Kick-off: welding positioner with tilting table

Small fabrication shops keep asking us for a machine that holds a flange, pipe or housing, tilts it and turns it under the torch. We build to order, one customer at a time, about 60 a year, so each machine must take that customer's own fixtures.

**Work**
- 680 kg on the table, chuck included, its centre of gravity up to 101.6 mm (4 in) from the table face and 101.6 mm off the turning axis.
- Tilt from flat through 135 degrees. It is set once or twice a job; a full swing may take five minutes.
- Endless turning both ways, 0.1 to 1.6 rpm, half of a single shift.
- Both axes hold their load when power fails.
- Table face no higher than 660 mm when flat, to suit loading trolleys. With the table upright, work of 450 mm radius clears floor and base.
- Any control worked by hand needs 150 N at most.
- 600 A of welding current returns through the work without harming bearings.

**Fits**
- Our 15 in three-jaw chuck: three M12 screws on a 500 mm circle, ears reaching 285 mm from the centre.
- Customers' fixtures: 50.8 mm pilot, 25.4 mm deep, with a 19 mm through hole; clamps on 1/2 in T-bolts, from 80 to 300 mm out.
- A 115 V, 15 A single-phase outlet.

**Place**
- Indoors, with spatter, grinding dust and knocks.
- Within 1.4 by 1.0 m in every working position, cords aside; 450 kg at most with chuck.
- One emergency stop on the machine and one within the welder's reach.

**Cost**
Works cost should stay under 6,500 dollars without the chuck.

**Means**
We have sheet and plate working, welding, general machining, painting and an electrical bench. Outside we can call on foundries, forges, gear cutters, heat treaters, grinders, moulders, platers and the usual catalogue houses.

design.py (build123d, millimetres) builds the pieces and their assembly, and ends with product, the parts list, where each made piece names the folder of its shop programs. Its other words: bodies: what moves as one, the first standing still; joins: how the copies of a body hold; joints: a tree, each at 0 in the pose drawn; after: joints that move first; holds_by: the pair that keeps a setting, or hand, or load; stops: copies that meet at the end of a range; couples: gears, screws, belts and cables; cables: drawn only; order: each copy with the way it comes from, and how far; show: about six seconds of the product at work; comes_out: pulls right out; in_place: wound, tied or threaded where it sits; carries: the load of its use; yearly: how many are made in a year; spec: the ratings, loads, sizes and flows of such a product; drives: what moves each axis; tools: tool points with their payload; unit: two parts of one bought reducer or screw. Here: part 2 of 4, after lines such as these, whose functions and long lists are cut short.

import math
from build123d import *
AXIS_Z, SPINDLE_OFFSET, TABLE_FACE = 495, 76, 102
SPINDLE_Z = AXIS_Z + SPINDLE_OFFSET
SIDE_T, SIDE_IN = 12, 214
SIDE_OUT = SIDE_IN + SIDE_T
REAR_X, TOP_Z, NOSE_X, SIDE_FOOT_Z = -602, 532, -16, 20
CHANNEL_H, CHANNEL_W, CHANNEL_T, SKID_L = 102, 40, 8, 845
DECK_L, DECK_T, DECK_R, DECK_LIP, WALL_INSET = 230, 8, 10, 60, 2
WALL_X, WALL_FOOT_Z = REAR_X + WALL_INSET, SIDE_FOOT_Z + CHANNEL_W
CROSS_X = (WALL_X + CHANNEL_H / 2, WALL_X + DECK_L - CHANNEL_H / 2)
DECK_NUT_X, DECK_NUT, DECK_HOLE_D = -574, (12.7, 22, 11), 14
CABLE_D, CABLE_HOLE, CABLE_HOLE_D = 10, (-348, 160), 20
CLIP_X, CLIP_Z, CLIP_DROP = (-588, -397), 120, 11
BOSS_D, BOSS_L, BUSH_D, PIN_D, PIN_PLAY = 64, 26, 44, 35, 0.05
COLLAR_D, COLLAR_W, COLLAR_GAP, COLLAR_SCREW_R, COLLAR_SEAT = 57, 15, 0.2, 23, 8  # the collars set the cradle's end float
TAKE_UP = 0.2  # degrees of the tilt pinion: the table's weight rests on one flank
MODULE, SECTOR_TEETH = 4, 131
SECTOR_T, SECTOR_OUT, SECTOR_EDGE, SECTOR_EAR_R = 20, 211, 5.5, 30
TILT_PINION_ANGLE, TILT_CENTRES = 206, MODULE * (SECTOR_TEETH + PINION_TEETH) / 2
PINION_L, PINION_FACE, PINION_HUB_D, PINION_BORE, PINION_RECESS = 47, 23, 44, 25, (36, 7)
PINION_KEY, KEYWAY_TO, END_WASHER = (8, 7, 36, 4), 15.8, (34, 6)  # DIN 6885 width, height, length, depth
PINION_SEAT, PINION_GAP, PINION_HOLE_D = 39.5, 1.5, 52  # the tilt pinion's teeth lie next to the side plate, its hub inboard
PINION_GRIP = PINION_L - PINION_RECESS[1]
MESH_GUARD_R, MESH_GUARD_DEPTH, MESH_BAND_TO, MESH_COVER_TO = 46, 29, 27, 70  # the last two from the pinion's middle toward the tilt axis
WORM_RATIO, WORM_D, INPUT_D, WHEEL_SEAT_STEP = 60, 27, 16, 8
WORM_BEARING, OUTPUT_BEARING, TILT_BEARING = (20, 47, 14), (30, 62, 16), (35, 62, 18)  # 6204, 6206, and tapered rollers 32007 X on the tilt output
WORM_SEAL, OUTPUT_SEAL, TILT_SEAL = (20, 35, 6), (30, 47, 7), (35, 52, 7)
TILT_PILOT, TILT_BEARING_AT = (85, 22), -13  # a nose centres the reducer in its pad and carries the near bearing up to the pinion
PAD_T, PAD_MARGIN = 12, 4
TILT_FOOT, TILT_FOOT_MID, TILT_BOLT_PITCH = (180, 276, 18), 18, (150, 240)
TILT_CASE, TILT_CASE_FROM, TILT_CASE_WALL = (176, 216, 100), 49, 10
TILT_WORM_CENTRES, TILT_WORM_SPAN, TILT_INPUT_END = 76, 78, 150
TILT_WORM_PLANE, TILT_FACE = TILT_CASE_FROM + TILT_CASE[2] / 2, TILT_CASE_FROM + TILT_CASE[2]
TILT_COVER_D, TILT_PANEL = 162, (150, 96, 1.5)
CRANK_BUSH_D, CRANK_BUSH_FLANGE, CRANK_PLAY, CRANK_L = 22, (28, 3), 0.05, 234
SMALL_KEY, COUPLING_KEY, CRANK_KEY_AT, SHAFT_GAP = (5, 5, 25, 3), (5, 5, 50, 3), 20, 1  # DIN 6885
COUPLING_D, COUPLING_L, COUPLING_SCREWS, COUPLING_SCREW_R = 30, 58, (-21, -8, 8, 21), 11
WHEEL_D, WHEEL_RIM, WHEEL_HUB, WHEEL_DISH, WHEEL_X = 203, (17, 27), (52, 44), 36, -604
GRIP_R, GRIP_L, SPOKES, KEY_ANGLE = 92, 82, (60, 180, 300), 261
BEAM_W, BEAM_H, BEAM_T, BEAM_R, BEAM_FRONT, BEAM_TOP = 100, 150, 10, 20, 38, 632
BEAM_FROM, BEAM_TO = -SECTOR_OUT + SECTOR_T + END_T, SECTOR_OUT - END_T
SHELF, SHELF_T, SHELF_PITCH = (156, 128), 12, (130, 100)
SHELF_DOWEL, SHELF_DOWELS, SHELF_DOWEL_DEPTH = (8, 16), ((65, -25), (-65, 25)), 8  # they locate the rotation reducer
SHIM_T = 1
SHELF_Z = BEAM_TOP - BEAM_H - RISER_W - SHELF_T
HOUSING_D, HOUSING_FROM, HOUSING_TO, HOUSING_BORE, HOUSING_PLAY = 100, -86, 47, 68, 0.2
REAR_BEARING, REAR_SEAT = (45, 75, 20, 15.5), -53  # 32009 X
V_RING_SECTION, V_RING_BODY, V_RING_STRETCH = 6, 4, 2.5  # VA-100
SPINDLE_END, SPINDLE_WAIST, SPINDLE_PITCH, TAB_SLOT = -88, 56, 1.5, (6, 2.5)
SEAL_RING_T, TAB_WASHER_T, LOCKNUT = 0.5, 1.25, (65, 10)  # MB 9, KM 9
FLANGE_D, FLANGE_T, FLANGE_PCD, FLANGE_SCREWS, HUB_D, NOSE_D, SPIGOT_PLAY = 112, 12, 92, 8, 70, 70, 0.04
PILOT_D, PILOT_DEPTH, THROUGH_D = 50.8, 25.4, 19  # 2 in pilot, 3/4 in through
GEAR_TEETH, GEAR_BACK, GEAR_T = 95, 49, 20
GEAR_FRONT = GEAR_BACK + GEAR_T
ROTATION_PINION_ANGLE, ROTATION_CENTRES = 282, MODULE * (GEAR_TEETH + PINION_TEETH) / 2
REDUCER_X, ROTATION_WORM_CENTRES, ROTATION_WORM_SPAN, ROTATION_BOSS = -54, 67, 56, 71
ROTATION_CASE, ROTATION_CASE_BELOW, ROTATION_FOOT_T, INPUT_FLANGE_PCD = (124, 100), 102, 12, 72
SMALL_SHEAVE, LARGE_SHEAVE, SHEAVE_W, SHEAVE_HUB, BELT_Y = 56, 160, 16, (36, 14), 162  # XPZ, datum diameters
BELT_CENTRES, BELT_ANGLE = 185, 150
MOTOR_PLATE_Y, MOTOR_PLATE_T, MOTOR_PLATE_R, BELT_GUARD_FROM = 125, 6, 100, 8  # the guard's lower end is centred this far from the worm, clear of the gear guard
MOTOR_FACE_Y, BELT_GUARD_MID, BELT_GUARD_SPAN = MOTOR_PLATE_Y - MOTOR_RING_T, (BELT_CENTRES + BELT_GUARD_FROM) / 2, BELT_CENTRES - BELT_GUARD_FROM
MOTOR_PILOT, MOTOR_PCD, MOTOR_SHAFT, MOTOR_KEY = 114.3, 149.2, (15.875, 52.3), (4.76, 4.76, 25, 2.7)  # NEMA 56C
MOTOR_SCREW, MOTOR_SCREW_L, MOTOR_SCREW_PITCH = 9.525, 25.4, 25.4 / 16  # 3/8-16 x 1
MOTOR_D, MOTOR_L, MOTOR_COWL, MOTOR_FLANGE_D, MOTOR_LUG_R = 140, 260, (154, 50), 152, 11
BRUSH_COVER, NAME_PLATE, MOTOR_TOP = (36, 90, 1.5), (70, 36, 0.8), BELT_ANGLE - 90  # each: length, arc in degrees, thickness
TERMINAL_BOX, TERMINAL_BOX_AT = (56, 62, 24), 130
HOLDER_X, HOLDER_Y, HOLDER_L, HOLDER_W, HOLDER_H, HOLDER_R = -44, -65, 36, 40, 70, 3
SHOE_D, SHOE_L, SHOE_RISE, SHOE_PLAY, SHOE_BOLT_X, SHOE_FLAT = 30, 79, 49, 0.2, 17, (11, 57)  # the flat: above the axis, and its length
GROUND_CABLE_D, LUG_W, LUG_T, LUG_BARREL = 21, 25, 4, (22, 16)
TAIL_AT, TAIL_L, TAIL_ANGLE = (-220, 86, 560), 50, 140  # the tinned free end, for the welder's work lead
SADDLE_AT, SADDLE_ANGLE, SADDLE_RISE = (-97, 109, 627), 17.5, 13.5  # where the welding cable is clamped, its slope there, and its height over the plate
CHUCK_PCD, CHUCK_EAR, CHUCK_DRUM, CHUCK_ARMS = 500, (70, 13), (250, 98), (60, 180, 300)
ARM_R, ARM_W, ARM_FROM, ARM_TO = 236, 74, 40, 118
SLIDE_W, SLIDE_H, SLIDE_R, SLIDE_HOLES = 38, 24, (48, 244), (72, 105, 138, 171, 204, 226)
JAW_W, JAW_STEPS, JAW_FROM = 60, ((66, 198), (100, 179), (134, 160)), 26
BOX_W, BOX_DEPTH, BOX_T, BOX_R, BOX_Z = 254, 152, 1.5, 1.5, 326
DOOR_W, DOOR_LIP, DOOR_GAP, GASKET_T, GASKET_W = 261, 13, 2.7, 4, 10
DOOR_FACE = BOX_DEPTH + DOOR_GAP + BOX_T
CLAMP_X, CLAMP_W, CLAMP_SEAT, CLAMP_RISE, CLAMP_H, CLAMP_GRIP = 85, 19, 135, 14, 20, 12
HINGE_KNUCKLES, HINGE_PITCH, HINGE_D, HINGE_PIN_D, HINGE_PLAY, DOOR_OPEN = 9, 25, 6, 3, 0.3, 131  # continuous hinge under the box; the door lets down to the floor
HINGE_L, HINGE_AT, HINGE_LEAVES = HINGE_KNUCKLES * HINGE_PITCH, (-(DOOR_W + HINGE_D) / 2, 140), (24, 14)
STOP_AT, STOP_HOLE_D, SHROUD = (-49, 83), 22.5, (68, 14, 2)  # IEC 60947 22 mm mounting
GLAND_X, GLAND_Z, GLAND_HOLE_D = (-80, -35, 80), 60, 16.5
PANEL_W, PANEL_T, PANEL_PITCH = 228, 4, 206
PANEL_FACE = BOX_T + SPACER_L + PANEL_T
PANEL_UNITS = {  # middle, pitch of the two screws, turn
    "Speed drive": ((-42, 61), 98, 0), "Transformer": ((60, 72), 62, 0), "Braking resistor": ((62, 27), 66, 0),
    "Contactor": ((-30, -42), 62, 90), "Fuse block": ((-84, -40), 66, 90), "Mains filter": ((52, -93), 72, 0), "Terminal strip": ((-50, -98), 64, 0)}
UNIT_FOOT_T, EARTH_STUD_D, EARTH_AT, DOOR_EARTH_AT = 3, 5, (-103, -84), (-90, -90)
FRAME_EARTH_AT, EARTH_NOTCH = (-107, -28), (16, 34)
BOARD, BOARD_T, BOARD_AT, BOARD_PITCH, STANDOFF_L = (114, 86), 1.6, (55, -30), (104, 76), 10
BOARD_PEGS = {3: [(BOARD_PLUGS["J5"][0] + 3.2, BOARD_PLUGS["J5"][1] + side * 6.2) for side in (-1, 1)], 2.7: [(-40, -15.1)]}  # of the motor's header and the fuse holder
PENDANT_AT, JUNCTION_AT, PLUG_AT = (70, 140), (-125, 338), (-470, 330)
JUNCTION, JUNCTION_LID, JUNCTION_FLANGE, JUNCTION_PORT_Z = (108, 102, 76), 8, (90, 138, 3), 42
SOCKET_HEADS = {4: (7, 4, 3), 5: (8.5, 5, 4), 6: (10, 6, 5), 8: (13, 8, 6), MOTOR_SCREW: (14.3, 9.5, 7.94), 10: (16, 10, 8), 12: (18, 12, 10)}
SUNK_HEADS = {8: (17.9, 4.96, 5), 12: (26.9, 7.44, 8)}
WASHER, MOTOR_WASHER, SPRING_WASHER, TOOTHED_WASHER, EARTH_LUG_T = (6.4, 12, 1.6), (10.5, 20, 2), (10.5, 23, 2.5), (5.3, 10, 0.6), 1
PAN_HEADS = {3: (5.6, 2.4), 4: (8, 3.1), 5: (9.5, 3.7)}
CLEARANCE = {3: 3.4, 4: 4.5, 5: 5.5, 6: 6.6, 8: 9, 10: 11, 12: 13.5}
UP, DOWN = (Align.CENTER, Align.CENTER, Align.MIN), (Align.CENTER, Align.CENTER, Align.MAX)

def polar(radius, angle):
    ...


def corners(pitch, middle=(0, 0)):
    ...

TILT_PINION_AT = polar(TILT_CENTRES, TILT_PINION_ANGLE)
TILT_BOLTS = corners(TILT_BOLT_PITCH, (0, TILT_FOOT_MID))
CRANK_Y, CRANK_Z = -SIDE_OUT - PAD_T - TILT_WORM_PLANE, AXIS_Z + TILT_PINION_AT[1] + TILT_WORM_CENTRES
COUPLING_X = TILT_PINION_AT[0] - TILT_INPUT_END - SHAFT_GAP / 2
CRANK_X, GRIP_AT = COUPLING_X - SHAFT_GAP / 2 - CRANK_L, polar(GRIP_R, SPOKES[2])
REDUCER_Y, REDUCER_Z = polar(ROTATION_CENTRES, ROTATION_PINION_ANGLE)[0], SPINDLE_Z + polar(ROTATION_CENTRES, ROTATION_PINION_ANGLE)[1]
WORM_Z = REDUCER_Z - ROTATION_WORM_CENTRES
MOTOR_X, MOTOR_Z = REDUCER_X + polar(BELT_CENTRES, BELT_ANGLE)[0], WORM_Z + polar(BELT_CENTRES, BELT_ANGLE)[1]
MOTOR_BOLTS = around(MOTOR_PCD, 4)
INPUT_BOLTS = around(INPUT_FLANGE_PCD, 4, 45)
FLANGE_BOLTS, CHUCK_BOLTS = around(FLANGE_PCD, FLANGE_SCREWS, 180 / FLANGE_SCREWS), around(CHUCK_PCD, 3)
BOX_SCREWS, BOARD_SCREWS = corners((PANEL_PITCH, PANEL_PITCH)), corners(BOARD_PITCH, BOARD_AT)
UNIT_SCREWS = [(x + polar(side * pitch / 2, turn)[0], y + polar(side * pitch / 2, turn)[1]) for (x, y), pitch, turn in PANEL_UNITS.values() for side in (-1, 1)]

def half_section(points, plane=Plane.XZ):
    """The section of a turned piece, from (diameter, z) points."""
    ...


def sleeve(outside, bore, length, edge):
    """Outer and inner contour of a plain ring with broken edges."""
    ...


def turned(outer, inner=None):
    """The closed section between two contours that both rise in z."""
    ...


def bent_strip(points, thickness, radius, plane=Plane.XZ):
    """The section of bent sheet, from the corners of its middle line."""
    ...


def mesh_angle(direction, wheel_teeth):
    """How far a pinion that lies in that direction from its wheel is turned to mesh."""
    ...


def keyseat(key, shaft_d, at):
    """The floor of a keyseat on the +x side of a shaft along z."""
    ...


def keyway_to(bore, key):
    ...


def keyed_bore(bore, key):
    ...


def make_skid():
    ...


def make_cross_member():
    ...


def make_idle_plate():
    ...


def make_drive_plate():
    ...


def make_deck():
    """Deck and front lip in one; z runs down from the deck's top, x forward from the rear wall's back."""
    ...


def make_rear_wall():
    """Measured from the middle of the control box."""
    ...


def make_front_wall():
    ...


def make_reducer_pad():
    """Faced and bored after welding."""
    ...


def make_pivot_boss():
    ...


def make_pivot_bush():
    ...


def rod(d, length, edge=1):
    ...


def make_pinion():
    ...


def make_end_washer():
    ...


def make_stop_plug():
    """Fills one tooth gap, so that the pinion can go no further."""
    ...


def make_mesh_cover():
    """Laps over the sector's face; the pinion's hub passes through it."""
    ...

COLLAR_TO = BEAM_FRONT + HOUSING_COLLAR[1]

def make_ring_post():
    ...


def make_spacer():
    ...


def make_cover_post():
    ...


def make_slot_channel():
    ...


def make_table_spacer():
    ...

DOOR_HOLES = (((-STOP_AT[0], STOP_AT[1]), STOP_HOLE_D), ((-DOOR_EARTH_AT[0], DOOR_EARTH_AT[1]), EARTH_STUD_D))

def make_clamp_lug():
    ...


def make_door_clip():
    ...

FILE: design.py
def hinge_leaf(side, knuckles):
    """The pin lies along z; the leaf reaches along x, to that side, on top of its knuckles."""
    top = HINGE_D / 2
    with BuildPart() as leaf:
        with Locations([(0, 0, (k - (HINGE_KNUCKLES - 1) / 2) * HINGE_PITCH) for k in knuckles]):
            Cylinder(top, HINGE_PITCH - HINGE_PLAY)
            with Locations((side * top, top - BOX_T / 2)):
                Box(HINGE_D, BOX_T, HINGE_PITCH - HINGE_PLAY)
    return leaf.part


def make_box_leaf():
    """Cranked up to the box; its knuckles grip the pin."""
    mid, crank = (HINGE_D - BOX_T) / 2, (DOOR_W - BOX_W) / 2
    with BuildPart() as leaf:
        add(hinge_leaf(-1, range(0, HINGE_KNUCKLES, 2)))
        extrude(bent_strip([(-HINGE_D / 2 - HINGE_PLAY, mid), (-8, mid), (-12, mid + crank), (-HINGE_LEAVES[0], mid + crank)], BOX_T, BOX_R, Plane.XY), (HINGE_L - HINGE_PLAY) / 2, both=True)
        Hole(HINGE_PIN_D / 2 - 0.02)
    return leaf.part


def make_door_leaf():
    with BuildPart() as leaf:
        add(hinge_leaf(1, range(1, HINGE_KNUCKLES, 2)))
        with Locations((HINGE_D / 2 + HINGE_PLAY, HINGE_D / 2)):
            Box(HINGE_LEAVES[1] - HINGE_D / 2, BOX_T, HINGE_L - HINGE_PLAY, align=(Align.MIN, Align.MAX, Align.CENTER))
        Hole(HINGE_PIN_D / 2 + 0.05)
    return leaf.part


PANEL_TAPS = {4: UNIT_SCREWS, 3: BOARD_SCREWS}


def make_panel():
    with BuildPart() as panel:
        with BuildSketch():
            RectangleRounded(PANEL_W, PANEL_W, 5)
            with Locations((-PANEL_W / 2, FRAME_EARTH_AT[1] + 7)):
                RectangleRounded(2 * EARTH_NOTCH[0], EARTH_NOTCH[1], 4, mode=Mode.SUBTRACT)
        extrude(amount=PANEL_T)
        with Locations(BOX_SCREWS):
            Hole(CLEARANCE[6] / 2)
        with Locations(EARTH_AT):
            Hole(EARTH_STUD_D / 2)
        for d, places in PANEL_TAPS.items():
            with Locations(places):
                Hole(d / 2)
    return panel.part


def make_relay_board():
    with BuildPart() as board:
        Box(*BOARD, BOARD_T, align=UP)
        with Locations(corners(BOARD_PITCH)):
            Hole(1.6)
        for d, places in BOARD_PEGS.items():
            with Locations(places):
                Hole(d / 2)
    return board.part


# ---------------------------------------------------------------- standard parts
def ring(bore, outside, width):
    with BuildPart() as part:
        Cylinder(outside / 2, width, align=UP)
        Hole(bore / 2)
    return part.part


def hexagon(across, z=0):
    with BuildSketch(Plane.XY.offset(z)) as flats:
        RegularPolygon(across / 2, 6, major_radius=False)
    return flats.sketch


def shank(d, length):
    return [(d - 1.2 * min(d / 5, 1), -length), (d, 0.6 * min(d / 5, 1) - length)]


def socket_screw(d, length):
    head, height, key = SOCKET_HEADS[d]
    with BuildPart() as screw:
        revolve(turned(shank(d, length) + [(d, 0), (head, 0), (head, 0.9 * height), (head - 0.2 * height, height)]), Axis.Z)
        extrude(hexagon(key, height), -0.55 * height, mode=Mode.SUBTRACT)
    return screw.part


def sunk_screw(d, length):
    head, height, key = SUNK_HEADS[d]
    with BuildPart() as screw:
        revolve(turned(shank(d, length) + [(d, -height), (head, 0)]), Axis.Z)
        extrude(hexagon(key), -0.7 * height, mode=Mode.SUBTRACT)
    return screw.part


def button_screw(length):
    with BuildPart() as screw:
        revolve(turned(shank(6, length) + [(6, 0), (10.5, 0), (10.5, 0.5), (9.5, 1.3), (7.4, 2.5), (4.8, 3.3)]), Axis.Z)
        extrude(hexagon(4, 3.3), -2.2, mode=Mode.SUBTRACT)
    return screw.part


def pan_screw(d, length):
    head, height = PAN_HEADS[d]
    with BuildPart() as screw:
        revolve(turned(shank(d, length) + [(d, 0), (head, 0), (head, 0.45 * height), (0.85 * head, 0.8 * height), (0.6 * head, height)]), Axis.Z)
        with Locations([Pos(0, 0, height) * Rot(0, 0, turn) for turn in (0, 90)]):
            Box(0.5 * head, 0.2 * d, height, mode=Mode.SUBTRACT)
    return screw.part


def hex_bolt(d, length, across, height):
    with BuildPart() as bolt:
        revolve(turned(shank(d, length) + [(d, 0)]), Axis.Z)
        extrude(hexagon(across), height)
    return bolt.part


def set_screw(d, length):
    with BuildPart() as screw:
        revolve(turned(shank(d, length) + [(d, 0)]), Axis.Z)
        extrude(hexagon(d / 2), -d / 2, mode=Mode.SUBTRACT)
    return screw.part


def nut(d, across, height):
    with BuildPart() as part:
        extrude(hexagon(across), height)
        Hole(d / 2)
    return part.part


def key(size):
    with BuildPart() as part:
        with BuildSketch():
            SlotOverall(size[2], size[0], rotation=90)
        extrude(amount=size[1])
    return part.part


def dowel(d, length):
    with BuildPart() as pin:
        revolve(turned(rod(d, length, d / 10)), Axis.Z)
    return pin.part


def make_deck_nut():
    d, across, height = DECK_NUT
    with BuildPart() as square:
        Box(across, across, height, align=UP)
        chamfer(square.edges().group_by(Axis.Z)[-1], 1.5)
        Hole(d / 2)
    return square.part


def make_grease_nipple():
    with BuildPart() as nipple:
        revolve(turned([(6, -5.5), (6, 3), (4.5, 3), (4.5, 5.5), (6.5, 7), (6.5, 8), (4, 10)]), Axis.Z)
        extrude(hexagon(7), 3)
        Hole(1)
    return nipple.part


def make_collar():
    """One-piece clamp collar, slit on +x and relieved opposite."""
    with BuildPart() as collar:
        revolve(turned(*sleeve(COLLAR_D, PIN_D - PIN_PLAY, COLLAR_W, 0.8)), Axis.Z)
        Box(COLLAR_D, 1.6, COLLAR_W, align=(Align.MIN, Align.CENTER, Align.MIN), mode=Mode.SUBTRACT)
        with Locations((-PIN_D / 2 - 4, 0)):
            Box(COLLAR_D, 1.6, COLLAR_W, align=(Align.MAX, Align.CENTER, Align.MIN), mode=Mode.SUBTRACT)
        with Locations(Plane((COLLAR_SCREW_R, COLLAR_SEAT, COLLAR_W / 2), z_dir=(0, 1, 0))):
            Cylinder(5.3, COLLAR_D, align=UP, mode=Mode.SUBTRACT)
            Hole(CLEARANCE[6] / 2, COLLAR_SEAT)
            Hole(3, COLLAR_D)
    return collar.part


def make_coupling():
    """Rigid clamp coupling, slit along +x and half across, its keyway opposite the slit."""
    with BuildPart() as coupling:
        with Locations((0, 0, -COUPLING_L / 2)):
            add(ring(INPUT_D - CRANK_PLAY, COUPLING_D, COUPLING_L))
        Box(COUPLING_D, 1.2, COUPLING_L, align=(Align.MIN, Align.CENTER, Align.CENTER), mode=Mode.SUBTRACT)
        Box(keyway_to(INPUT_D, COUPLING_KEY), COUPLING_KEY[0], COUPLING_L, align=(Align.MAX, Align.CENTER, Align.CENTER), mode=Mode.SUBTRACT)
        with Locations((-4, 0, 0)):
            Box(COUPLING_D, COUPLING_D, 1.2, align=(Align.MIN, Align.CENTER, Align.CENTER), mode=Mode.SUBTRACT)
        with Locations([Plane((COUPLING_SCREW_R, 5, z), z_dir=(0, 1, 0)) for z in COUPLING_SCREWS]):
            Cylinder(3.8, COUPLING_D, align=UP, mode=Mode.SUBTRACT)
            Hole(CLEARANCE[4] / 2, 5)
            Hole(2, COUPLING_D)
    return coupling.part


HUB_SCREW_AT = WHEEL_X - CRANK_X - CRANK_KEY_AT


def make_handwheel():
    """Dished, three spokes; z runs from the hub's face to the rear, and the key lies on +x."""
    with BuildPart() as wheel:
        with BuildSketch(Plane.XZ):
            with Locations((WHEEL_D / 2, WHEEL_DISH)):
                RectangleRounded(*WHEEL_RIM, 5, align=(Align.MAX, Align.MIN))
        revolve(axis=Axis.Z)
        revolve(turned(rod(*WHEEL_HUB, 2)), Axis.Z)
        for turn in SPOKES:
            for r, z, width, depth in ((WHEEL_HUB[0] / 2 - 8, WHEEL_HUB[1] - 15, 14, 12), (WHEEL_D / 2 - WHEEL_RIM[0] / 2 - 2, WHEEL_DISH + WHEEL_RIM[1] / 2, 11, 8)):
                with BuildSketch(Plane((*polar(r, turn), z), x_dir=(*polar(1, turn + 90), 0), z_dir=(*polar(1, turn), 0))):
                    Ellipse(width, depth)
            loft()
        extrude(keyed_bore(INPUT_D, SMALL_KEY), WHEEL_HUB[1], mode=Mode.SUBTRACT)
        with Locations((0, 0, HUB_SCREW_AT)):
            Cylinder(3, WHEEL_HUB[0] / 2 + 2, rotation=(0, 90, 0), align=UP, mode=Mode.SUBTRACT)
        with Locations((*GRIP_AT, WHEEL_DISH + WHEEL_RIM[1])):
            Hole(4, 16)
    return wheel.part


def make_grip():
    with BuildPart() as grip:
        with BuildSketch(Plane.XZ):
            with BuildLine():
                Polyline((0, GRIP_L), (0, -12), (4, -12), (4, 0), (9, 0))
                Spline((9, 0), (8.5, 14), (11, 46), (12, 64), (9, GRIP_L - 4), (0, GRIP_L), tangents=((0, 1), (-1, 0)))
            make_face()
        revolve(axis=Axis.Z)
    return grip.part


def bearing_cup(size):
    """Its back face lies on z = 0."""
    bore, outside, _, width = size
    with BuildPart() as cup:
        revolve(turned([(outside - 2, 0), (outside, 1), (outside, width)], [(outside - 13, 0), (outside - 4, width)]), Axis.Z)
    return cup.part


def bearing_cone(size):
    """Inner ring with its rollers and cage."""
    bore, outside, width, cup = size
    rollers = lambda z: outside - 13.1 + 9 * z / cup
    with BuildPart() as cone:
        revolve(turned([(bore + 7, 0), (bore + 7, 1.5), (rollers(1.5), 1.5), (rollers(cup + 1), cup + 1), (bore + 15, cup + 2), (bore + 15, width)], [(bore, 0), (bore, width - 1), (bore + 2, width)]), Axis.Z)
    return cone.part


def lip_seal(size):
    bore, outside, width = size
    with BuildPart() as seal:
        revolve(half_section([(outside, 0), (outside, width), (bore + 3, width), (bore, 0.3 * width), (bore + 4, 0.2 * width), (bore + 6, width - 2), (outside - 4, width - 2), (outside - 4, 0)]), Axis.Z)
    return seal.part


def make_v_ring():
    """It stands on the housing's nose against the collar; its lip runs on the back of the bull gear."""
    d, body, lip, width = HOUSING_D - V_RING_STRETCH, HOUSING_D + 2 * V_RING_BODY, HOUSING_D + 2 * V_RING_SECTION, GEAR_BACK - COLLAR_TO
    with BuildPart() as seal:
        revolve(half_section([(d, 0), (body, 0), (lip, width / 2), (body - 3, width / 2 + 0.5), (lip, width - 1), (lip, width), (lip - 2, width), (d, width - 2.2)]), Axis.Z)
    return seal.part


def make_tab_washer():  # one outer tab is bent into a slot of the locknut; drawn flat
    bore = REAR_BEARING[0]
    with BuildPart() as washer:
        with BuildSketch():
            Circle(28)
            with PolarLocations(30, 13):
                Rectangle(9, 6)
            Circle(bore / 2 + 0.1, mode=Mode.SUBTRACT)
            with Locations((bore / 2 - TAB_SLOT[1] + 0.3, 0)):
                Rectangle(4, TAB_SLOT[0] - 0.2, align=(Align.MIN, Align.CENTER))
        extrude(amount=TAB_WASHER_T)
    return washer.part


def make_locknut():
    with BuildPart() as locknut:
        revolve(turned([(56, 0), (LOCKNUT[0], 2.5), (LOCKNUT[0], LOCKNUT[1])], [(REAR_BEARING[0], 0), (REAR_BEARING[0], LOCKNUT[1])]), Axis.Z)
        with PolarLocations(LOCKNUT[0] / 2, 4):
            Box(5, 6, LOCKNUT[1], align=UP, mode=Mode.SUBTRACT)
    return locknut.part


# ---------------------------------------------------------------- worm reducers
def make_tilt_case():
    length, height, depth = TILT_CASE
    inside_from = TILT_CASE_FROM + TILT_CASE_WALL + 3
    with BuildPart() as case:
        with Locations((0, TILT_FOOT_MID, TILT_CASE_FROM)):
            Box(*TILT_CASE, align=UP)
        fillet(case.edges().filter_by(Axis.Z), 20)
        fillet(case.faces().filter_by(Plane.XY).edges(), 10)
        with BuildSketch():
            with Locations((0, TILT_FOOT_MID)):
                RectangleRounded(*TILT_FOOT[:2], 10)
        extrude(amount=TILT_FOOT[2])
        with BuildSketch():
            with Locations((0, 8)):
                RectangleRounded(length - 20, height - 44, 24)
        extrude(amount=TILT_CASE_FROM + 1)
        revolve(turned([(TILT_PILOT[0] - 2, -TILT_PILOT[1]), (TILT_PILOT[0] - SPIGOT_PLAY, 1 - TILT_PILOT[1]), (TILT_PILOT[0] - SPIGOT_PLAY, 0)]), Axis.Z)
        with BuildSketch(Plane.XY.offset(TILT_FACE)):  # raised panel over the worm
            RectangleRounded(*TILT_PANEL[:2], 8, align=(Align.CENTER, Align.MIN))
            Circle(TILT_COVER_D / 2 + 2, mode=Mode.SUBTRACT)
        extrude(amount=TILT_PANEL[2])
        with Locations((0, TILT_WORM_CENTRES, TILT_WORM_PLANE)):
            Cylinder(43, 2 * (TILT_WORM_SPAN + WORM_BEARING[2] + 2), rotation=(0, 90, 0))
        vent = Plane((0, TILT_FOOT_MID + height / 2, TILT_CASE_FROM + 17), z_dir=(0, 1, 0))
        with Locations(vent):
            Cylinder(9, 2, align=UP)
            Cylinder(5.5, 13, align=UP)
        with BuildSketch(vent):
            RegularPolygon(7, 6, major_radius=False)
        extrude(amount=7)
        with Locations((68, -68, TILT_FACE)):  # drain plug
            Box(9, 9, 14, rotation=(0, 0, 45))
        with BuildSketch(Plane.XY.offset(inside_from)):
            with Locations((0, TILT_FOOT_MID)):
                RectangleRounded(length - 2 * TILT_CASE_WALL, height - 2 * TILT_CASE_WALL, 10)
        extrude(amount=depth - 2 * TILT_CASE_WALL - 3, mode=Mode.SUBTRACT)
        with Locations((0, TILT_WORM_CENTRES, TILT_WORM_PLANE)):
            Cylinder(WORM_BEARING[1] / 2, 2 * length, rotation=(0, 90, 0), mode=Mode.SUBTRACT)
        revolve(turned([(TILT_SEAL[1], -TILT_PILOT[1]), (TILT_SEAL[1], TILT_BEARING_AT), (TILT_BEARING[1], TILT_BEARING_AT), (TILT_BEARING[1], TILT_WORM_PLANE), (140, TILT_WORM_PLANE), (140, TILT_FACE)]),
                Axis.Z, mode=Mode.SUBTRACT)
        with Locations(TILT_BOLTS):
            Cylinder(CLEARANCE[10] / 2, TILT_FOOT[2], align=UP, mode=Mode.SUBTRACT)
    return case.part


def make_tilt_cover():
    """Side cover with the bolted bearing cap; z = 0 on the case."""
    with BuildPart() as cover:
        revolve(turned([(140, -TILT_CASE_WALL), (140, 0), (TILT_COVER_D, 0), (TILT_COVER_D - 4, 4), (120, 6), (116, 10), (110, 10), (110, 13), (107, 15), (70, 15), (67, 24), (62, 26)]), Axis.Z)
        with BuildSketch(Plane.XY.offset(15)):
            with PolarLocations(44, 4, 45):
                RegularPolygon(6.5, 6, major_radius=False)
        extrude(amount=6)
        with BuildSketch(Plane.XY.offset(15)):
            with PolarLocations(40, 4):
                Rectangle(18, 10)
        extrude(amount=4)
        with BuildSketch():
            with PolarLocations(68, 4):
                Rectangle(20, 3)
        extrude(amount=7.5)
        with Locations((0, 0, -TILT_CASE_WALL)):
            Cylinder(TILT_BEARING[1] / 2, TILT_BEARING[2], align=UP, mode=Mode.SUBTRACT)
            Cylinder(26, TILT_BEARING[2] + 6, align=UP, mode=Mode.SUBTRACT)
    return cover.part


def worm_cap(spigot, is_open):
    """Bolted cap over a worm bearing; z = 0 on the case."""
    with BuildPart() as cap:
        revolve(turned([(WORM_BEARING[1], -spigot), (WORM_BEARING[1], 0), (82, 0), (82, 5), (79, 7), (52, 7), (48, 12)]), Axis.Z)
        with BuildSketch(Plane.XY.offset(7)):
            with PolarLocations(33, 4, 45):
                RegularPolygon(5, 6, major_radius=False)
        extrude(amount=5)
        with Locations((0, 0, -spigot)):
            Cylinder(WORM_SEAL[1] / 2, 20 if is_open else 6, align=UP, mode=Mode.SUBTRACT)
    return cap.part


def worm(span, shaft_end, key_size, key_at):
    """Along z, its input on +z; the thread isn't drawn."""
    journal, end = WORM_BEARING[0] - 0.04, span + WORM_BEARING[2]
    with BuildPart() as shaft:
        revolve(turned([(journal, -end), (journal, -span), (25, -span), (25, -32), (WORM_D, -30), (WORM_D, 30), (25, 32), (25, span), (journal, span), (journal, end + 15),
                        (INPUT_D - CRANK_PLAY, end + 15), (INPUT_D - CRANK_PLAY, shaft_end - 1), (INPUT_D - 2, shaft_end)]), Axis.Z)
        extrude(keyseat(key_size, INPUT_D, key_at), INPUT_D, mode=Mode.SUBTRACT)
    return shaft.part


PINION_KEY_AT = PINION_SEAT / 2


def output_shaft(bearing, near, far):
    """z = 0 at the pinion's shoulder; near, far: the inner faces of its bearings."""
    journal, body, seat = bearing[0] - 0.04, bearing[0] + WHEEL_SEAT_STEP, PINION_BORE - 0.02
    with BuildPart() as shaft:
        revolve(turned([(journal, -far - bearing[2]), (journal, -far), (body, -far), (body, -near), (journal, -near), (journal, 0), (seat, 0), (seat, PINION_SEAT - 1), (seat - 2, PINION_SEAT)]), Axis.Z)
        extrude(keyseat(PINION_KEY, PINION_BORE, PINION_KEY_AT), PINION_BORE, mode=Mode.SUBTRACT)
        with Locations((0, 0, PINION_SEAT)):
            Hole(4, 18)
    return shaft.part


def worm_wheel(centres, bearing):
    """Bronze, keyed on the steel output shaft; teeth and key aren't drawn."""
    rim, bore = 2 * centres - WORM_D - 1, bearing[0] + WHEEL_SEAT_STEP
    half = [(bore + 18, 20), (bore + 18, 7), (rim - 24, 7), (rim - 24, 13), (rim, 13)]
    with BuildPart() as wheel:
        revolve(half_section([(bore, 20), *half, *((d, -z) for d, z in half[::-1]), (bore, -20)]), Axis.Z)
    return wheel.part


ROTATION_INSIDE = ROTATION_CASE[1] / 2 - OUTPUT_BEARING[2]
ROTATION_FOOT = SHELF_Z - SHIM_T - REDUCER_Z
INPUT_FLANGE_T = MOTOR_PLATE_Y - REDUCER_Y - ROTATION_BOSS


def make_rotation_case():
    """Output along z, worm along x below it, feet on top."""
    length, depth = ROTATION_CASE
    with BuildPart() as case:
        with Locations((0, ROTATION_FOOT, 0)):
            Box(length, ROTATION_FOOT + ROTATION_CASE_BELOW, depth, align=(Align.CENTER, Align.MAX, Align.CENTER))
            fillet(case.edges().filter_by(Axis.Z).group_by(Axis.Y)[0], 12)
            Box(length, ROTATION_FOOT_T, SHELF[0] - 4, align=(Align.CENTER, Align.MAX, Align.CENTER))
        with Locations((0, -ROTATION_WORM_CENTRES, 0)):
            Cylinder(42, 2 * ROTATION_BOSS, rotation=(0, 90, 0))
        with Locations((0, 0, -depth / 2)):
            Cylinder(40, 7, align=DOWN)
        with BuildSketch():
            with Locations((0, 57)):
                RectangleRounded(2 * ROTATION_WORM_SPAN, 57 + ROTATION_CASE_BELOW - 8, 8, align=(Align.CENTER, Align.MAX))
        extrude(amount=ROTATION_INSIDE, both=True, mode=Mode.SUBTRACT)
        with Locations((0, -ROTATION_WORM_CENTRES, 0)):
            Cylinder(WORM_BEARING[1] / 2, 2 * length, rotation=(0, 90, 0), mode=Mode.SUBTRACT)
        revolve(turned([(50, -depth / 2 - 2), (50, -depth / 2), (OUTPUT_BEARING[1], -depth / 2), (OUTPUT_BEARING[1], 0), (108, 0), (108, depth / 2)]), Axis.Z, mode=Mode.SUBTRACT)
        with Locations([Plane((y, ROTATION_FOOT, x), z_dir=(0, 1, 0)) for x, y in corners(SHELF_PITCH)]):
            Hole(CLEARANCE[10] / 2, ROTATION_FOOT_T)
        with Locations([Plane((y, ROTATION_FOOT, x), z_dir=(0, 1, 0)) for x, y in SHELF_DOWELS]):
            CounterSinkHole(SHELF_DOWEL[0] / 2 + 0.015, SHELF_DOWEL[0] / 2 + 0.5, ROTATION_FOOT_T, 90)
    return case.part


def make_rotation_cover():
    with BuildPart() as cover:
        revolve(turned([(108, -OUTPUT_BEARING[2]), (108, 0), (118, 0), (118, 5), (64, 5), (60, 11)],
                       [(OUTPUT_BEARING[1], -OUTPUT_BEARING[2]), (OUTPUT_BEARING[1], 0), (40, 0), (40, 4), (OUTPUT_SEAL[1], 4), (OUTPUT_SEAL[1], 11)]), Axis.Z)
    return cover.part


def make_input_flange():
    with BuildPart() as flange:
        revolve(turned([(WORM_BEARING[1], -1), (WORM_BEARING[1], 0), (92, 0), (92, INPUT_FLANGE_T)], [(WORM_SEAL[1], -1), (WORM_SEAL[1], INPUT_FLANGE_T)]), Axis.Z)
        with Locations(INPUT_BOLTS):
            Hole(4)
    return flange.part


# ---------------------------------------------------------------- motor and belt
MOTOR_INLET = Rot(0, 0, BELT_ANGLE + 90) * Pos(MOTOR_D / 2 + TERMINAL_BOX[2], 0, -TERMINAL_BOX_AT) * Rot(0, 90, 0) * Rot(0, 0, 90)


def make_motor():
    """Its face lies on z = 0, the body toward -z."""
    cowl, shaft = MOTOR_COWL[1] - MOTOR_L, MOTOR_SHAFT[0] + 0.1
    with BuildPart() as motor:
        revolve(turned([(MOTOR_COWL[0] - 24, -MOTOR_L), (MOTOR_COWL[0] - 6, 5 - MOTOR_L), (MOTOR_COWL[0], 14 - MOTOR_L), (MOTOR_COWL[0], cowl), (MOTOR_D, cowl), (MOTOR_D, cowl + 40),
                        (MOTOR_D - 3, cowl + 40), (MOTOR_D - 3, cowl + 42), (MOTOR_D, cowl + 42), (MOTOR_D, -48), (MOTOR_FLANGE_D, -14), (MOTOR_FLANGE_D, 0), (MOTOR_PILOT, 0), (MOTOR_PILOT, 3)]), Axis.Z)
        with Locations(MOTOR_BOLTS):
            Cylinder(MOTOR_LUG_R, 16, align=DOWN)
        for (length, arc, thickness), turn, z in ((BRUSH_COVER, MOTOR_TOP, cowl + 3), (NAME_PLATE, MOTOR_TOP + 65, cowl + 70)):
            with BuildSketch(Plane.XZ.rotated((0, 0, turn - arc / 2))):
                with Locations((MOTOR_D / 2 - 1, z)):
                    Rectangle(thickness + 1, length, align=(Align.MIN, Align.MIN))
            revolve(axis=Axis.Z, revolution_arc=arc)
        cover_screws = [(MOTOR_D / 2 + BRUSH_COVER[2], MOTOR_TOP + side * (BRUSH_COVER[1] / 2 - 8), cowl + 3 + BRUSH_COVER[0] / 2) for side in (-1, 1)]
        cowl_screws = [(MOTOR_COWL[0] / 2, MOTOR_TOP + turn, cowl - 8) for turn in (60, 180, 300)]
        with Locations([Plane((*polar(r, turn), z), z_dir=(*polar(1, turn), 0)) for r, turn, z in cover_screws + cowl_screws]):
            Cylinder(4, 5)
        with Locations(MOTOR_INLET):
            Box(*TERMINAL_BOX[:2], 2 * TERMINAL_BOX[2], align=DOWN)
            Hole(8, 12)
        revolve(turned([(136, 4 - MOTOR_L + 8), (136, cowl - 12), (shaft, cowl - 12), (shaft, cowl + 10), (124, cowl + 10), (124, cowl + 55), (82, cowl + 55), (82, -50), (124, -50), (124, -18), (shaft, -18), (shaft, 3)]), Axis.Z, mode=Mode.SUBTRACT)
        with Locations(MOTOR_BOLTS):
            Cylinder(MOTOR_SCREW / 2, 30, align=DOWN, mode=Mode.SUBTRACT)
        with BuildSketch(Plane.XY.offset(-MOTOR_L)):
            with PolarLocations(40, 12):
                SlotOverall(36, 6)
        extrude(amount=14, mode=Mode.SUBTRACT)
    return motor.part


SHEAVE_Y = BELT_Y - SHEAVE_W / 2 - SHEAVE_HUB[1]
SHEAVE_KEY_Y = SHEAVE_Y + 15


def make_armature():
    cowl, shaft = MOTOR_COWL[1] - MOTOR_L, MOTOR_SHAFT[0]
    with BuildPart() as armature:
        revolve(turned([(shaft, cowl - 34), (120, cowl - 34), (120, cowl - 31), (30, cowl - 31), (30, cowl - 14), (shaft, cowl - 14), (shaft, cowl + 10.2), (24, cowl + 10.2), (24, cowl + 16), (44, cowl + 16), (44, cowl + 40),
                        (66, cowl + 44), (66, cowl + 56), (80, cowl + 56), (80, -51), (66, -51), (60, -30), (24, -30), (24, -18.2), (shaft, -18.2), (shaft, MOTOR_SHAFT[1] - 1), (shaft - 2, MOTOR_SHAFT[1])]), Axis.Z)
        with Locations((0, 0, cowl - 32)):
            with PolarLocations(42, 8):
                Box(36, 2, 16, align=UP)
        extrude(keyseat(MOTOR_KEY, shaft, SHEAVE_KEY_Y - MOTOR_FACE_Y), shaft, mode=Mode.SUBTRACT)
    return armature.part


def sheave(datum, bore, key_size):
    hub, length = SHEAVE_HUB[0], SHEAVE_HUB[1] + SHEAVE_W
    mid, outside = length - SHEAVE_W / 2, datum + 4
    with BuildPart() as wheel:
        revolve(turned([(hub, 0), (hub, SHEAVE_HUB[1]), (outside, SHEAVE_HUB[1]), (outside, mid - 4.85), (outside - 22, mid - 1.3), (outside - 22, mid + 1.3), (outside, mid + 4.85), (outside, length)]), Axis.Z)
        if datum > 2 * SMALL_SHEAVE:
            with PolarLocations(datum / 4 + 2, 5):
                Hole(19)
        extrude(keyed_bore(bore, key_size), length, mode=Mode.SUBTRACT)
        with Locations((0, 0, SHEAVE_HUB[1] / 2)):
            Cylinder(3, hub, rotation=(0, 90, 0), align=UP, mode=Mode.SUBTRACT)
    return wheel.part


def make_belt():
    large, small = LARGE_SHEAVE / 2 + 2, SMALL_SHEAVE / 2 + 2
    leave = math.degrees(math.acos((large - small) / BELT_CENTRES))
    at_motor = lambda angle: (BELT_CENTRES + polar(small, angle)[0], polar(small, angle)[1])
    with BuildPart() as belt:
        with BuildLine() as path:
            ThreePointArc(polar(large, leave), (-large, 0), polar(large, -leave))
            Line(polar(large, -leave), at_motor(-leave))
            ThreePointArc(at_motor(-leave), at_motor(0), at_motor(leave))
            Line(at_motor(leave), polar(large, leave))
        with BuildSketch(Plane((*polar(large, leave), 0), x_dir=(*polar(1, leave), 0), z_dir=(*polar(1, leave + 90), 0))):
            Polygon((0, -4.85), (0, 4.85), (-8, 2.27), (-8, -2.27), align=None)
        sweep(path=path.wire())
    return belt.part


def make_cable_lug():
    """Tubular lug, its barrel cranked up toward -x."""
    with BuildPart() as lug:
        with BuildSketch():
            with Locations((-3, 0)):
                RectangleRounded(34, LUG_W, 4)
        extrude(amount=LUG_T)
        with Locations(Plane((-16, 0, LUG_T / 2), x_dir=(0, 1, 0), z_dir=(-1, 0, 1.7))):
            with Locations((0, 0, 0.5)):
                Box(LUG_W - 4, LUG_T - 1, 20, align=UP)
            with Locations((0, 0, 18)):
                Cylinder(LUG_BARREL[0] / 2, 26, align=UP)
            with Locations((0, 0, 22)):
                Cylinder(LUG_BARREL[1] / 2, 26, align=UP, mode=Mode.SUBTRACT)
        Cylinder(CLEARANCE[10] / 2, LUG_T, align=UP, mode=Mode.SUBTRACT)
    return lug.part


def make_chuck_body():
    with BuildPart() as body:
        with BuildSketch():
            with PolarLocations(CHUCK_PCD / 4, 3):
                SlotCenterToCenter(CHUCK_PCD / 2, CHUCK_EAR[0])
        extrude(amount=CHUCK_EAR[1])
        Cylinder(CHUCK_DRUM[0] / 2, CHUCK_DRUM[1], align=UP)
        Cylinder(PILOT_D / 2 - 0.05, 10, align=DOWN)
        with BuildSketch(Plane.XY.offset(ARM_FROM)):
            with PolarLocations(ARM_R / 2, 3, CHUCK_ARMS[0]):
                Rectangle(ARM_R, ARM_W)
        extrude(amount=ARM_TO - ARM_FROM)
        with Locations((0, 0, ARM_FROM)):
            with PolarLocations(ARM_R - 12, 3, CHUCK_ARMS[0]):  # seam of each arm's end cap
                with Locations([(0, side * ARM_W / 2) for side in (-1, 1)]):
                    Box(1, 2, ARM_TO - ARM_FROM - 6, align=UP, mode=Mode.SUBTRACT)
        with Locations((0, 0, ARM_TO)):
            with PolarLocations((SLIDE_R[0] + ARM_R - 12) / 2 - 10, 3, CHUCK_ARMS[0]):
                Box(ARM_R - 12 - SLIDE_R[0] + 20, 20, 14, align=DOWN, mode=Mode.SUBTRACT)
        Hole(THROUGH_D)
        with Locations(CHUCK_BOLTS):
            Hole(CLEARANCE[12] / 2)
    return body.part


def make_chuck_slide():
    with BuildPart() as slide:
        with Locations((SLIDE_R[0], 0, ARM_TO)):
            Box(SLIDE_R[1] - SLIDE_R[0], SLIDE_W, SLIDE_H, align=(Align.MIN, Align.CENTER, Align.MIN))
            Box(150, 19.9, 13.9, align=(Align.MIN, Align.CENTER, Align.MAX))
        with Locations([(r, 0, ARM_TO + SLIDE_H / 2) for r in SLIDE_HOLES]):
            Cylinder(5, SLIDE_W, rotation=(90, 0, 0), mode=Mode.SUBTRACT)
    return slide.part


def make_chuck_jaw():
    """Its steps are turned about the chuck's axis, to grip a pipe from inside."""
    with BuildPart() as jaw:
        with BuildSketch(Plane.XZ) as steps:
            for reach, top in JAW_STEPS:
                with Locations((JAW_FROM, ARM_TO + 1)):
                    Rectangle(reach - JAW_FROM, top - ARM_TO - 1, align=(Align.MIN, Align.MIN))
            chamfer([v for v in steps.vertices() if (round(v.X), round(v.Y)) in JAW_STEPS], 4)
        revolve(axis=Axis.Z)
        with BuildSketch() as plan:
            with Locations((JAW_FROM + 1, 0)):
                Rectangle(ARM_R, JAW_W, align=(Align.MIN, Align.CENTER))
            chamfer(plan.vertices().group_by(Axis.X)[0], 18)
        extrude(amount=ARM_R, mode=Mode.INTERSECT)
        with Locations((SLIDE_R[0], 0, ARM_TO)):
            Box(SLIDE_R[1], SLIDE_W, SLIDE_H, align=(Align.MIN, Align.CENTER, Align.MIN), mode=Mode.SUBTRACT)
        with Locations((SLIDE_HOLES[1], 0, ARM_TO + SLIDE_H / 2)):
            Cylinder(5, JAW_W, rotation=(90, 0, 0), mode=Mode.SUBTRACT)
    return jaw.part


def make_jaw_pin():
    with BuildPart() as pin:
        revolve(turned([(10, -JAW_W), (10, 0), (18, 0), (18, 3), (15, 5)]), Axis.Z)
    return pin.part


def unit_foot(name, width):
    """The foot of a unit on the panel, with its two screw holes along x."""
    pitch = PANEL_UNITS[name][1]
    with BuildSketch() as foot:
        Rectangle(pitch + 10, width)
        with GridLocations(pitch, 1, 2, 1):
            Circle(CLEARANCE[4] / 2, mode=Mode.SUBTRACT)
    return foot.sketch


def make_speed_drive():
    with BuildPart() as drive:
        extrude(unit_foot("Speed drive", 90), UNIT_FOOT_T)
        with Locations((0, 43.5, 0)):
            Box(108, 3, 32, align=UP)  # heat sink wall
        with Locations((0, 2, 0)):
            Box(84, 80, 11, align=UP)
        with Locations((0, 36, 0)):
            with GridLocations(16, 1, 5, 1):
                Box(10, 12, 26, align=UP)  # thyristors and diodes
        with GridLocations(15, 1, 5, 1):
            Cylinder(5, 19, align=UP)  # trimmers
        with Locations((0, -32, 0)):
            Box(76, 10, 22, align=UP)  # terminals
    return drive.part


def make_transformer():
    with BuildPart() as transformer:
        extrude(unit_foot("Transformer", 40), UNIT_FOOT_T)
        Box(50, 24, 50, align=UP)
        with BuildSketch(Plane.XZ):
            with Locations((0, 26)):
                RectangleRounded(34, 34, 7)
        extrude(amount=24, both=True)
    return transformer.part


def make_braking_resistor():
    with BuildPart() as resistor:
        extrude(unit_foot("Braking resistor", 22), UNIT_FOOT_T)
        Box(52, 16, 11, align=UP)
        with GridLocations(1, 4.6, 1, 4):
            Box(52, 2, 17, align=UP)
    return resistor.part


def make_contactor():
    with BuildPart() as contactor:
        extrude(unit_foot("Contactor", 45), UNIT_FOOT_T)
        Box(50, 45, 52, align=UP)
        Box(24, 45, 66, align=UP)
        with GridLocations(38, 11, 2, 4):
            Cylinder(3.5, 54, align=UP)
    return contactor.part


def make_fuse_block():
    with BuildPart() as block:
        extrude(unit_foot("Fuse block", 22), UNIT_FOOT_T)
        Box(54, 20, 12, align=UP)
        with GridLocations(30, 1, 2, 1):
            Box(9, 14, 24, align=UP)
        with Locations((0, 0, 21)):
            Cylinder(5.15, 38, rotation=(0, 90, 0))
    return block.part


def make_mains_filter():
    with BuildPart() as unit:
        extrude(unit_foot("Mains filter", 34), UNIT_FOOT_T)
        with BuildSketch():
            RectangleRounded(58, 34, 4)
        extrude(amount=29)
    return unit.part


def make_terminal_strip():
    with BuildPart() as strip:
        extrude(unit_foot("Terminal strip", 22), UNIT_FOOT_T)
        Box(52, 22, 10, align=UP)
        with GridLocations(10, 1, 6, 1):
            Box(2, 22, 17, align=UP)
        with GridLocations(10, 11, 5, 2):
            Cylinder(3.2, 13, align=UP)
    return strip.part


def make_board_standoff():
    with BuildPart() as standoff:
        extrude(hexagon(5.5), STANDOFF_L)
        Cylinder(1.5, 5, align=DOWN)
        with Locations((0, 0, STANDOFF_L)):
            Hole(1.5, 7)
    return standoff.part


def make_stop_button():
    with BuildPart() as button:
        revolve(turned([(22, -16), (22, 0), (30, 0), (30, 10), (24, 10), (24, 18), (40, 18), (40, 26), (34, 33), (20, 36)]), Axis.Z)
    return button.part


def make_stop_shroud():
    diameter, height, wall = SHROUD
    with BuildPart() as shroud:
        revolve(turned([(diameter - 6, 0), (diameter, height)], [(STOP_HOLE_D, 0), (STOP_HOLE_D, wall), (diameter - 10, wall), (diameter - 2 * wall, height)]), Axis.Z)
    return shroud.part


def make_stop_contacts():
    with BuildPart() as block:
        Cylinder(15, 8, align=DOWN)
        with Locations((0, 0, -8)):
            Box(30, 40, 36, align=DOWN)
        Cylinder(11, 16, align=DOWN, mode=Mode.SUBTRACT)
    return block.part


def make_earth_stud():
    with BuildPart() as stud:
        revolve(turned([(EARTH_STUD_D, 0), (EARTH_STUD_D, 11.4), (3.8, 12)]), Axis.Z)
    return stud.part


def make_earth_lug():
    """The eye at the origin, the barrel along +x."""
    with BuildPart() as lug:
        with BuildSketch():
            Circle(5)
            Rectangle(9, 3, align=(Align.MIN, Align.CENTER))
            Circle(TOOTHED_WASHER[0] / 2, mode=Mode.SUBTRACT)
        extrude(amount=EARTH_LUG_T)
        with Locations(Plane((12, 0, 2.25), z_dir=(1, 0, 0))):
            Cylinder(2.25, 8)
            with Locations((0, 0, 2)):
                Cylinder(1.5, 8, mode=Mode.SUBTRACT)
    return lug.part

def make_toothed_washer():
    bore, outside, thickness = TOOTHED_WASHER
    with BuildPart() as washer:
        add(ring(bore, outside, thickness))
        with PolarLocations(outside / 2, 8):
            Box(2.4, 1.6, thickness, align=UP, mode=Mode.SUBTRACT)
    return washer.part


def make_gland():
    with BuildPart() as gland:
        revolve(turned([(16, -8), (16, 0), (15.2, 0), (15.2, 5.5), (21.2, 5.5), (21.2, 19), (20, 21), (15.2, 25)]), Axis.Z)
        extrude(hexagon(19), 3.5)
        Hole(CABLE_D / 2 + 0.2)
    return gland.part


def make_grommet():
    with BuildPart() as grommet:
        revolve(turned([(26, -2), (26, 0), (CABLE_HOLE_D, 0), (CABLE_HOLE_D, SIDE_T), (26, SIDE_T), (26, SIDE_T + 2)], [(17, -2), (15, 0), (15, SIDE_T), (17, SIDE_T + 2)]), Axis.Z)
    return grommet.part


CLIP_LOOP = CABLE_D / 2 + 1.2


def make_cable_clip():
    with BuildPart() as clip:
        with BuildSketch(Plane.YZ):
            with Locations((-CLIP_DROP, CLIP_LOOP)):
                Circle(CLIP_LOOP)
            with Locations((-CLIP_DROP, 0)):
                Rectangle(CLIP_DROP + 6, 1.6, align=(Align.MIN, Align.MIN))
            with Locations((-CLIP_DROP, CLIP_LOOP)):
                Circle(CABLE_D / 2 + 0.2, mode=Mode.SUBTRACT)
        extrude(amount=6, both=True)
        Hole(CLEARANCE[5] / 2)
    return clip.part


def make_pendant():
    with BuildPart() as pendant:
        Box(190, 72, 56, align=UP)
        fillet(pendant.edges(), 7)
        with Locations((-95, 0, 28)):
            Cylinder(10, 36, rotation=(0, 90, 0))
    return pendant.part


def knob(diameter, height):
    with BuildPart() as part:
        revolve(turned([(diameter - 8, 0), (diameter - 8, 5), (diameter, 5), (diameter, height - 3), (diameter - 6, height)]), Axis.Z)
    return part.part


def make_pedal():
    with BuildPart() as pedal:
        with BuildSketch(Plane.XZ):
            Polygon((-75, 0), (75, 0), (75, 42), (45, 42), (-75, 22), align=None)
        extrude(amount=45, both=True)
        fillet(pedal.edges().filter_by(Axis.Z), 12)
    return pedal.part


JUNCTION_SCREWS = corners((JUNCTION[0] - 18, JUNCTION[1] - 18))


def make_junction_box():
    length, width, height = JUNCTION
    with BuildPart() as box:
        with BuildSketch():
            RectangleRounded(length, width, 6)
        extrude(amount=height)
        fillet(box.edges().group_by(Axis.Z)[-1], 2)
        with BuildSketch(Plane.XY.offset(height - JUNCTION_LID)):  # seam of the lid
            Rectangle(length + 2, width + 2)
            RectangleRounded(length - 2, width - 2, 5, mode=Mode.SUBTRACT)
        extrude(amount=-1, mode=Mode.SUBTRACT)
        with BuildSketch():  # mounting flange
            RectangleRounded(*JUNCTION_FLANGE[:2], 10)
            with Locations(corners((JUNCTION_FLANGE[0] - 36, JUNCTION_FLANGE[1] - 18))):
                Circle(3.5, mode=Mode.SUBTRACT)
        extrude(amount=JUNCTION_FLANGE[2])
        with Locations([(x, y, height) for x, y in JUNCTION_SCREWS]):
            Hole(2, 10)
    return box.part


def junction_gland(across, length):
    with BuildPart() as gland:
        revolve(turned([(across - 6, 0), (across - 6, length / 2), (across, length / 2), (across, length - 4), (across - 10, length)]), Axis.Z)
        extrude(hexagon(across), length / 4)
    return gland.part


def make_pendant_connector():
    """Circular plug in its socket, with coupling ring and cable clamp."""
    with BuildPart() as connector:
        revolve(turned([(26, 0), (26, 10), (34, 10), (34, 26), (28, 26), (28, 42), (32, 42), (32, 52), (18, 56), (15, 80)]), Axis.Z)
        Box(35, 35, 3, align=UP)
    return connector.part


def make_mains_plug():
    with BuildPart() as plug:
        revolve(turned([(22, 0), (36, 8), (38, 18), (36, 18), (36, 19), (38, 19), (38, 53), (36, 53), (36, 54), (38, 54), (38, 62)]), Axis.Z)  # cord clamp, shell and face
        with Locations([(-6.35, 3, 62), (6.35, 3, 62)]):  # NEMA 5-15
            Box(1.5, 6.4, 16, align=UP)
        with Locations((0, -9, 62)):
            Cylinder(2.4, 20, align=UP)
    return plug.part


# ---------------------------------------------------------------- places
X, Y, Z = Vector(1, 0, 0), Vector(0, 1, 0), Vector(0, 0, 1)


def place(origin, z=Z, x=None):
    return Location(Plane(origin, x_dir=x, z_dir=z))


def side_view(y):
    """About the tilt axis, as seen from the drive side; z points to -y."""
    return place((0, y, AXIS_Z), -Y, X)


def on_spindle(x):
    """About the spindle; z points out of the table."""
    return place((x, 0, SPINDLE_Z), X, Y)


def on_guard(y):
    """About the rotation worm, x toward the motor; z points to -y."""
    return place((REDUCER_X, y, WORM_Z), -Y, X) * Rot(0, 0, BELT_ANGLE)


def key_in(shaft, size, shaft_d, at):
    return shaft * Location(Plane.YZ) * Pos(0, at, shaft_d / 2 - size[3])


def on_key(shaft, size, shaft_d, at, length):
    """A set screw that bears on the key."""
    return key_in(shaft, size, shaft_d, at) * Pos(0, 0, size[1] + length)


FLIP = Rot(180, 0, 0)
BOSSES = [place((0, side * SIDE_IN, AXIS_Z), side * Y, -Z) for side in (-1, 1)]
PINS = [place((0, BEAM_FROM, AXIS_Z), -Y, -X), place((0, BEAM_TO, AXIS_Z), Y, -X)]
COLLARS = [place((0, side * (SIDE_IN + BOSS_L + COLLAR_GAP), AXIS_Z), side * Y, -X) for side in (-1, 1)]
COLLAR_SCREWS = [collar * place((COLLAR_SCREW_R, COLLAR_SEAT, COLLAR_W / 2), Y) for collar in COLLARS]
TILT_REDUCER = side_view(-SIDE_OUT - PAD_T) * Pos(*TILT_PINION_AT)
KEY_WAY = Vector(0, *polar(1, KEY_ANGLE))
WORM_CAPS, TILT_WORM = (place((TILT_PINION_AT[0], CRANK_Y, CRANK_Z), -X, way) for way in (Z, KEY_WAY))
TILT_PINION = side_view(PINION_L + PINION_GAP - SIDE_IN) * Pos(*TILT_PINION_AT) * Rot(0, 0, mesh_angle(TILT_PINION_ANGLE, SECTOR_TEETH) - TAKE_UP)
TILT_SHAFT = TILT_PINION * Pos(0, 0, PINION_GRIP) * FLIP  # its shoulder lies in the pinion's recess
TILT_SHOULDER = PAD_T + SIDE_T + PINION_GAP + PINION_RECESS[1]
COUPLING = place((COUPLING_X, CRANK_Y, CRANK_Z), X, -KEY_WAY)
CRANK_SHAFT = place((CRANK_X, CRANK_Y, CRANK_Z), X, KEY_WAY)
HANDWHEEL = place((WHEEL_X, CRANK_Y, CRANK_Z), -X, KEY_WAY)
SECTOR = side_view(SECTOR_T - SECTOR_OUT)
MESH_GUARD = side_view(MESH_GUARD_DEPTH - SIDE_IN) * Pos(*TILT_PINION_AT) * Rot(0, 0, TILT_PINION_ANGLE)
ROTATION_REDUCER = place((REDUCER_X, REDUCER_Y, REDUCER_Z), X, Y)
ROTATION_WORM = place((REDUCER_X, REDUCER_Y, WORM_Z), Y, -Z)
ROTATION_PINION = place((GEAR_FRONT - PINION_L, REDUCER_Y, REDUCER_Z), X, Y) * Rot(0, 0, mesh_angle(ROTATION_PINION_ANGLE, GEAR_TEETH))
ROTATION_SHOULDER = GEAR_FRONT - PINION_L - REDUCER_X
PINIONS, OUTPUT_SHAFTS = [TILT_PINION, ROTATION_PINION], [TILT_SHAFT, ROTATION_PINION]
MOTOR = on_guard(MOTOR_FACE_Y) * Pos(BELT_CENTRES, 0) * FLIP
MOTOR_GLAND = MOTOR * MOTOR_INLET
ARMATURE = place((MOTOR_X, MOTOR_FACE_Y, MOTOR_Z), Y, Z)
NUT_X = REAR_SEAT - REAR_BEARING[2] - SEAL_RING_T - TAB_WASHER_T
SHOE_Z = BEAM_TOP + SHOE_RISE
LUG = Pos(SHOE_BOLT_X, HOLDER_Y, SHOE_Z + SHOE_FLAT[0])
TAIL = place(TAIL_AT, X, Y) * Rot(0, 0, TAIL_ANGLE)
SADDLE_BASE = place((SADDLE_AT[0], SADDLE_AT[1] + SADDLE_RISE, SADDLE_AT[2]), -Y, X)
SADDLE = SADDLE_BASE * Rot(0, 0, SADDLE_ANGLE)
CHUCK = on_spindle(TABLE_FACE)
BOX = place((WALL_X, 0, BOX_Z), -X, -Y)
PANEL = BOX * Pos(0, 0, PANEL_FACE)
DOOR = BOX * Pos(0, 0, DOOR_FACE) * Rot(0, 180, 0)
EARTHS = [at * Rot(0, 0, 90) for at in (PANEL * Pos(*EARTH_AT), DOOR * Pos(*DOOR_HOLES[1][0], BOX_T), BOX * Pos(*FRAME_EARTH_AT, BOX_T))]
CLAMPS = [BOX * place((x, BOX_W / 2, CLAMP_SEAT), Y, Z) for x in (-CLAMP_X, CLAMP_X)]
CLAMP_SCREWS = [at * place((BOX_T, 0, CLAMP_RISE), X) for at in CLAMPS]
HINGE = BOX * place((0, *HINGE_AT), -X, Z)
GLANDS = [BOX * place((x, -BOX_W / 2, GLAND_Z), -Y, X) for x in GLAND_X]
CLIPS = [place((x, -SIDE_OUT, CLIP_Z), -Y, X) for x in CLIP_X]
PENDANT = Pos(*PENDANT_AT) * Rot(0, 0, 15)
JUNCTION_PORTS = [Pos(*JUNCTION_AT, JUNCTION_PORT_Z) * place(way * reach / 2, way) for way, reach in ((-X, JUNCTION[0]), (Y, JUNCTION[1]), (X, JUNCTION[0]))]  # supply, pedal, pendant


def on_panel(name):
    middle, _, turn = PANEL_UNITS[name]
    return PANEL * Pos(*middle) * Rot(0, 0, turn)


if __name__ == "__main__":
    skid, cross_member, boss, bush, nipple, collar = make_skid(), make_cross_member(), make_pivot_boss(), make_pivot_bush(), make_grease_nipple(), make_collar()
    end_washer, plug, spacer, post, slot_channel, table_spacer = make_end_washer(), make_stop_plug(), make_spacer(), make_cover_post(), make_slot_channel(), make_table_spacer()
    slide, jaw, jaw_pin, clamp_lug, door_clip, standoff = make_chuck_slide(), make_chuck_jaw(), make_jaw_pin(), make_clamp_lug(), make_door_clip(), make_board_standoff()
    gland, gland_nut, cable_clip, pinion_key, small_key = make_gland(), nut(16, 22, 5), make_cable_clip(), key(PINION_KEY), key(SMALL_KEY)
    worm_bearing, output_bearing, tilt_bearing, earth_lug = ring(*WORM_BEARING), ring(*OUTPUT_BEARING), ring(*TILT_BEARING), make_earth_lug()
    washer, toothed_washer, earth_stud, m5_nut = ring(*WASHER), make_toothed_washer(), make_earth_stud(), nut(5, 8, 4.7)
    shelf_dowel, motor_washer, motor_screw = dowel(*SHELF_DOWEL), ring(*MOTOR_WASHER), socket_screw(MOTOR_SCREW, MOTOR_SCREW_L)
    m4x12, m6x16, m6x20, m8x14, m8x25 = (socket_screw(*size) for size in ((4, 12), (6, 16), (6, 20), (8, 14), (8, 25)))
    m10x25, m10x40, m12x25 = (socket_screw(*size) for size in ((10, 25), (10, 40), (12, 25)))
    sunk_m8, sunk_m12, button_m6, grub_m6, grub_m8 = sunk_screw(8, 20), sunk_screw(12, 50), button_screw(12), set_screw(6, 8), set_screw(8, 20)
    pan_m3, pan_m4, pan_m5 = pan_screw(3, 6), pan_screw(4, 8), pan_screw(5, 10)
    tilt_inside = (TILT_BEARING_AT + TILT_BEARING[2], TILT_FACE - TILT_CASE_WALL)
    pinion, ring_post, tilt_boss = make_pinion(), make_ring_post(), TILT_WORM_SPAN + WORM_BEARING[2] + 2
    assembly = Compound(children=[
        side_view(-SIDE_IN) * make_drive_plate(),  # Drive plate-1
        side_view(SIDE_OUT) * make_idle_plate(),  # Idle plate-1
        *[place((REAR_X + SKID_L / 2, side * SIDE_OUT, CHANNEL_H / 2), side * X, -Z) * skid for side in (-1, 1)],  # Skid
        *[place((x, 0, WALL_FOOT_Z), Y, X) * cross_member for x in CROSS_X],  # Cross member
        Pos(WALL_X, 0, TOP_Z) * FLIP * make_deck(),  # Deck-1
        place((WALL_X, 0, BOX_Z), X, Y) * make_rear_wall(),  # Rear wall-1
        place((WALL_X + DECK_L - SIDE_T, 0, WALL_FOOT_Z), X, Y) * make_front_wall(),  # Front wall-1
        Pos(DECK_NUT_X, 0, TOP_Z) * make_deck_nut(),  # Deck nut-1
        side_view(-SIDE_OUT) * Pos(*TILT_PINION_AT) * make_reducer_pad(),  # Reducer pad-1
        MESH_GUARD * make_mesh_cover(),  # Mesh cover-1
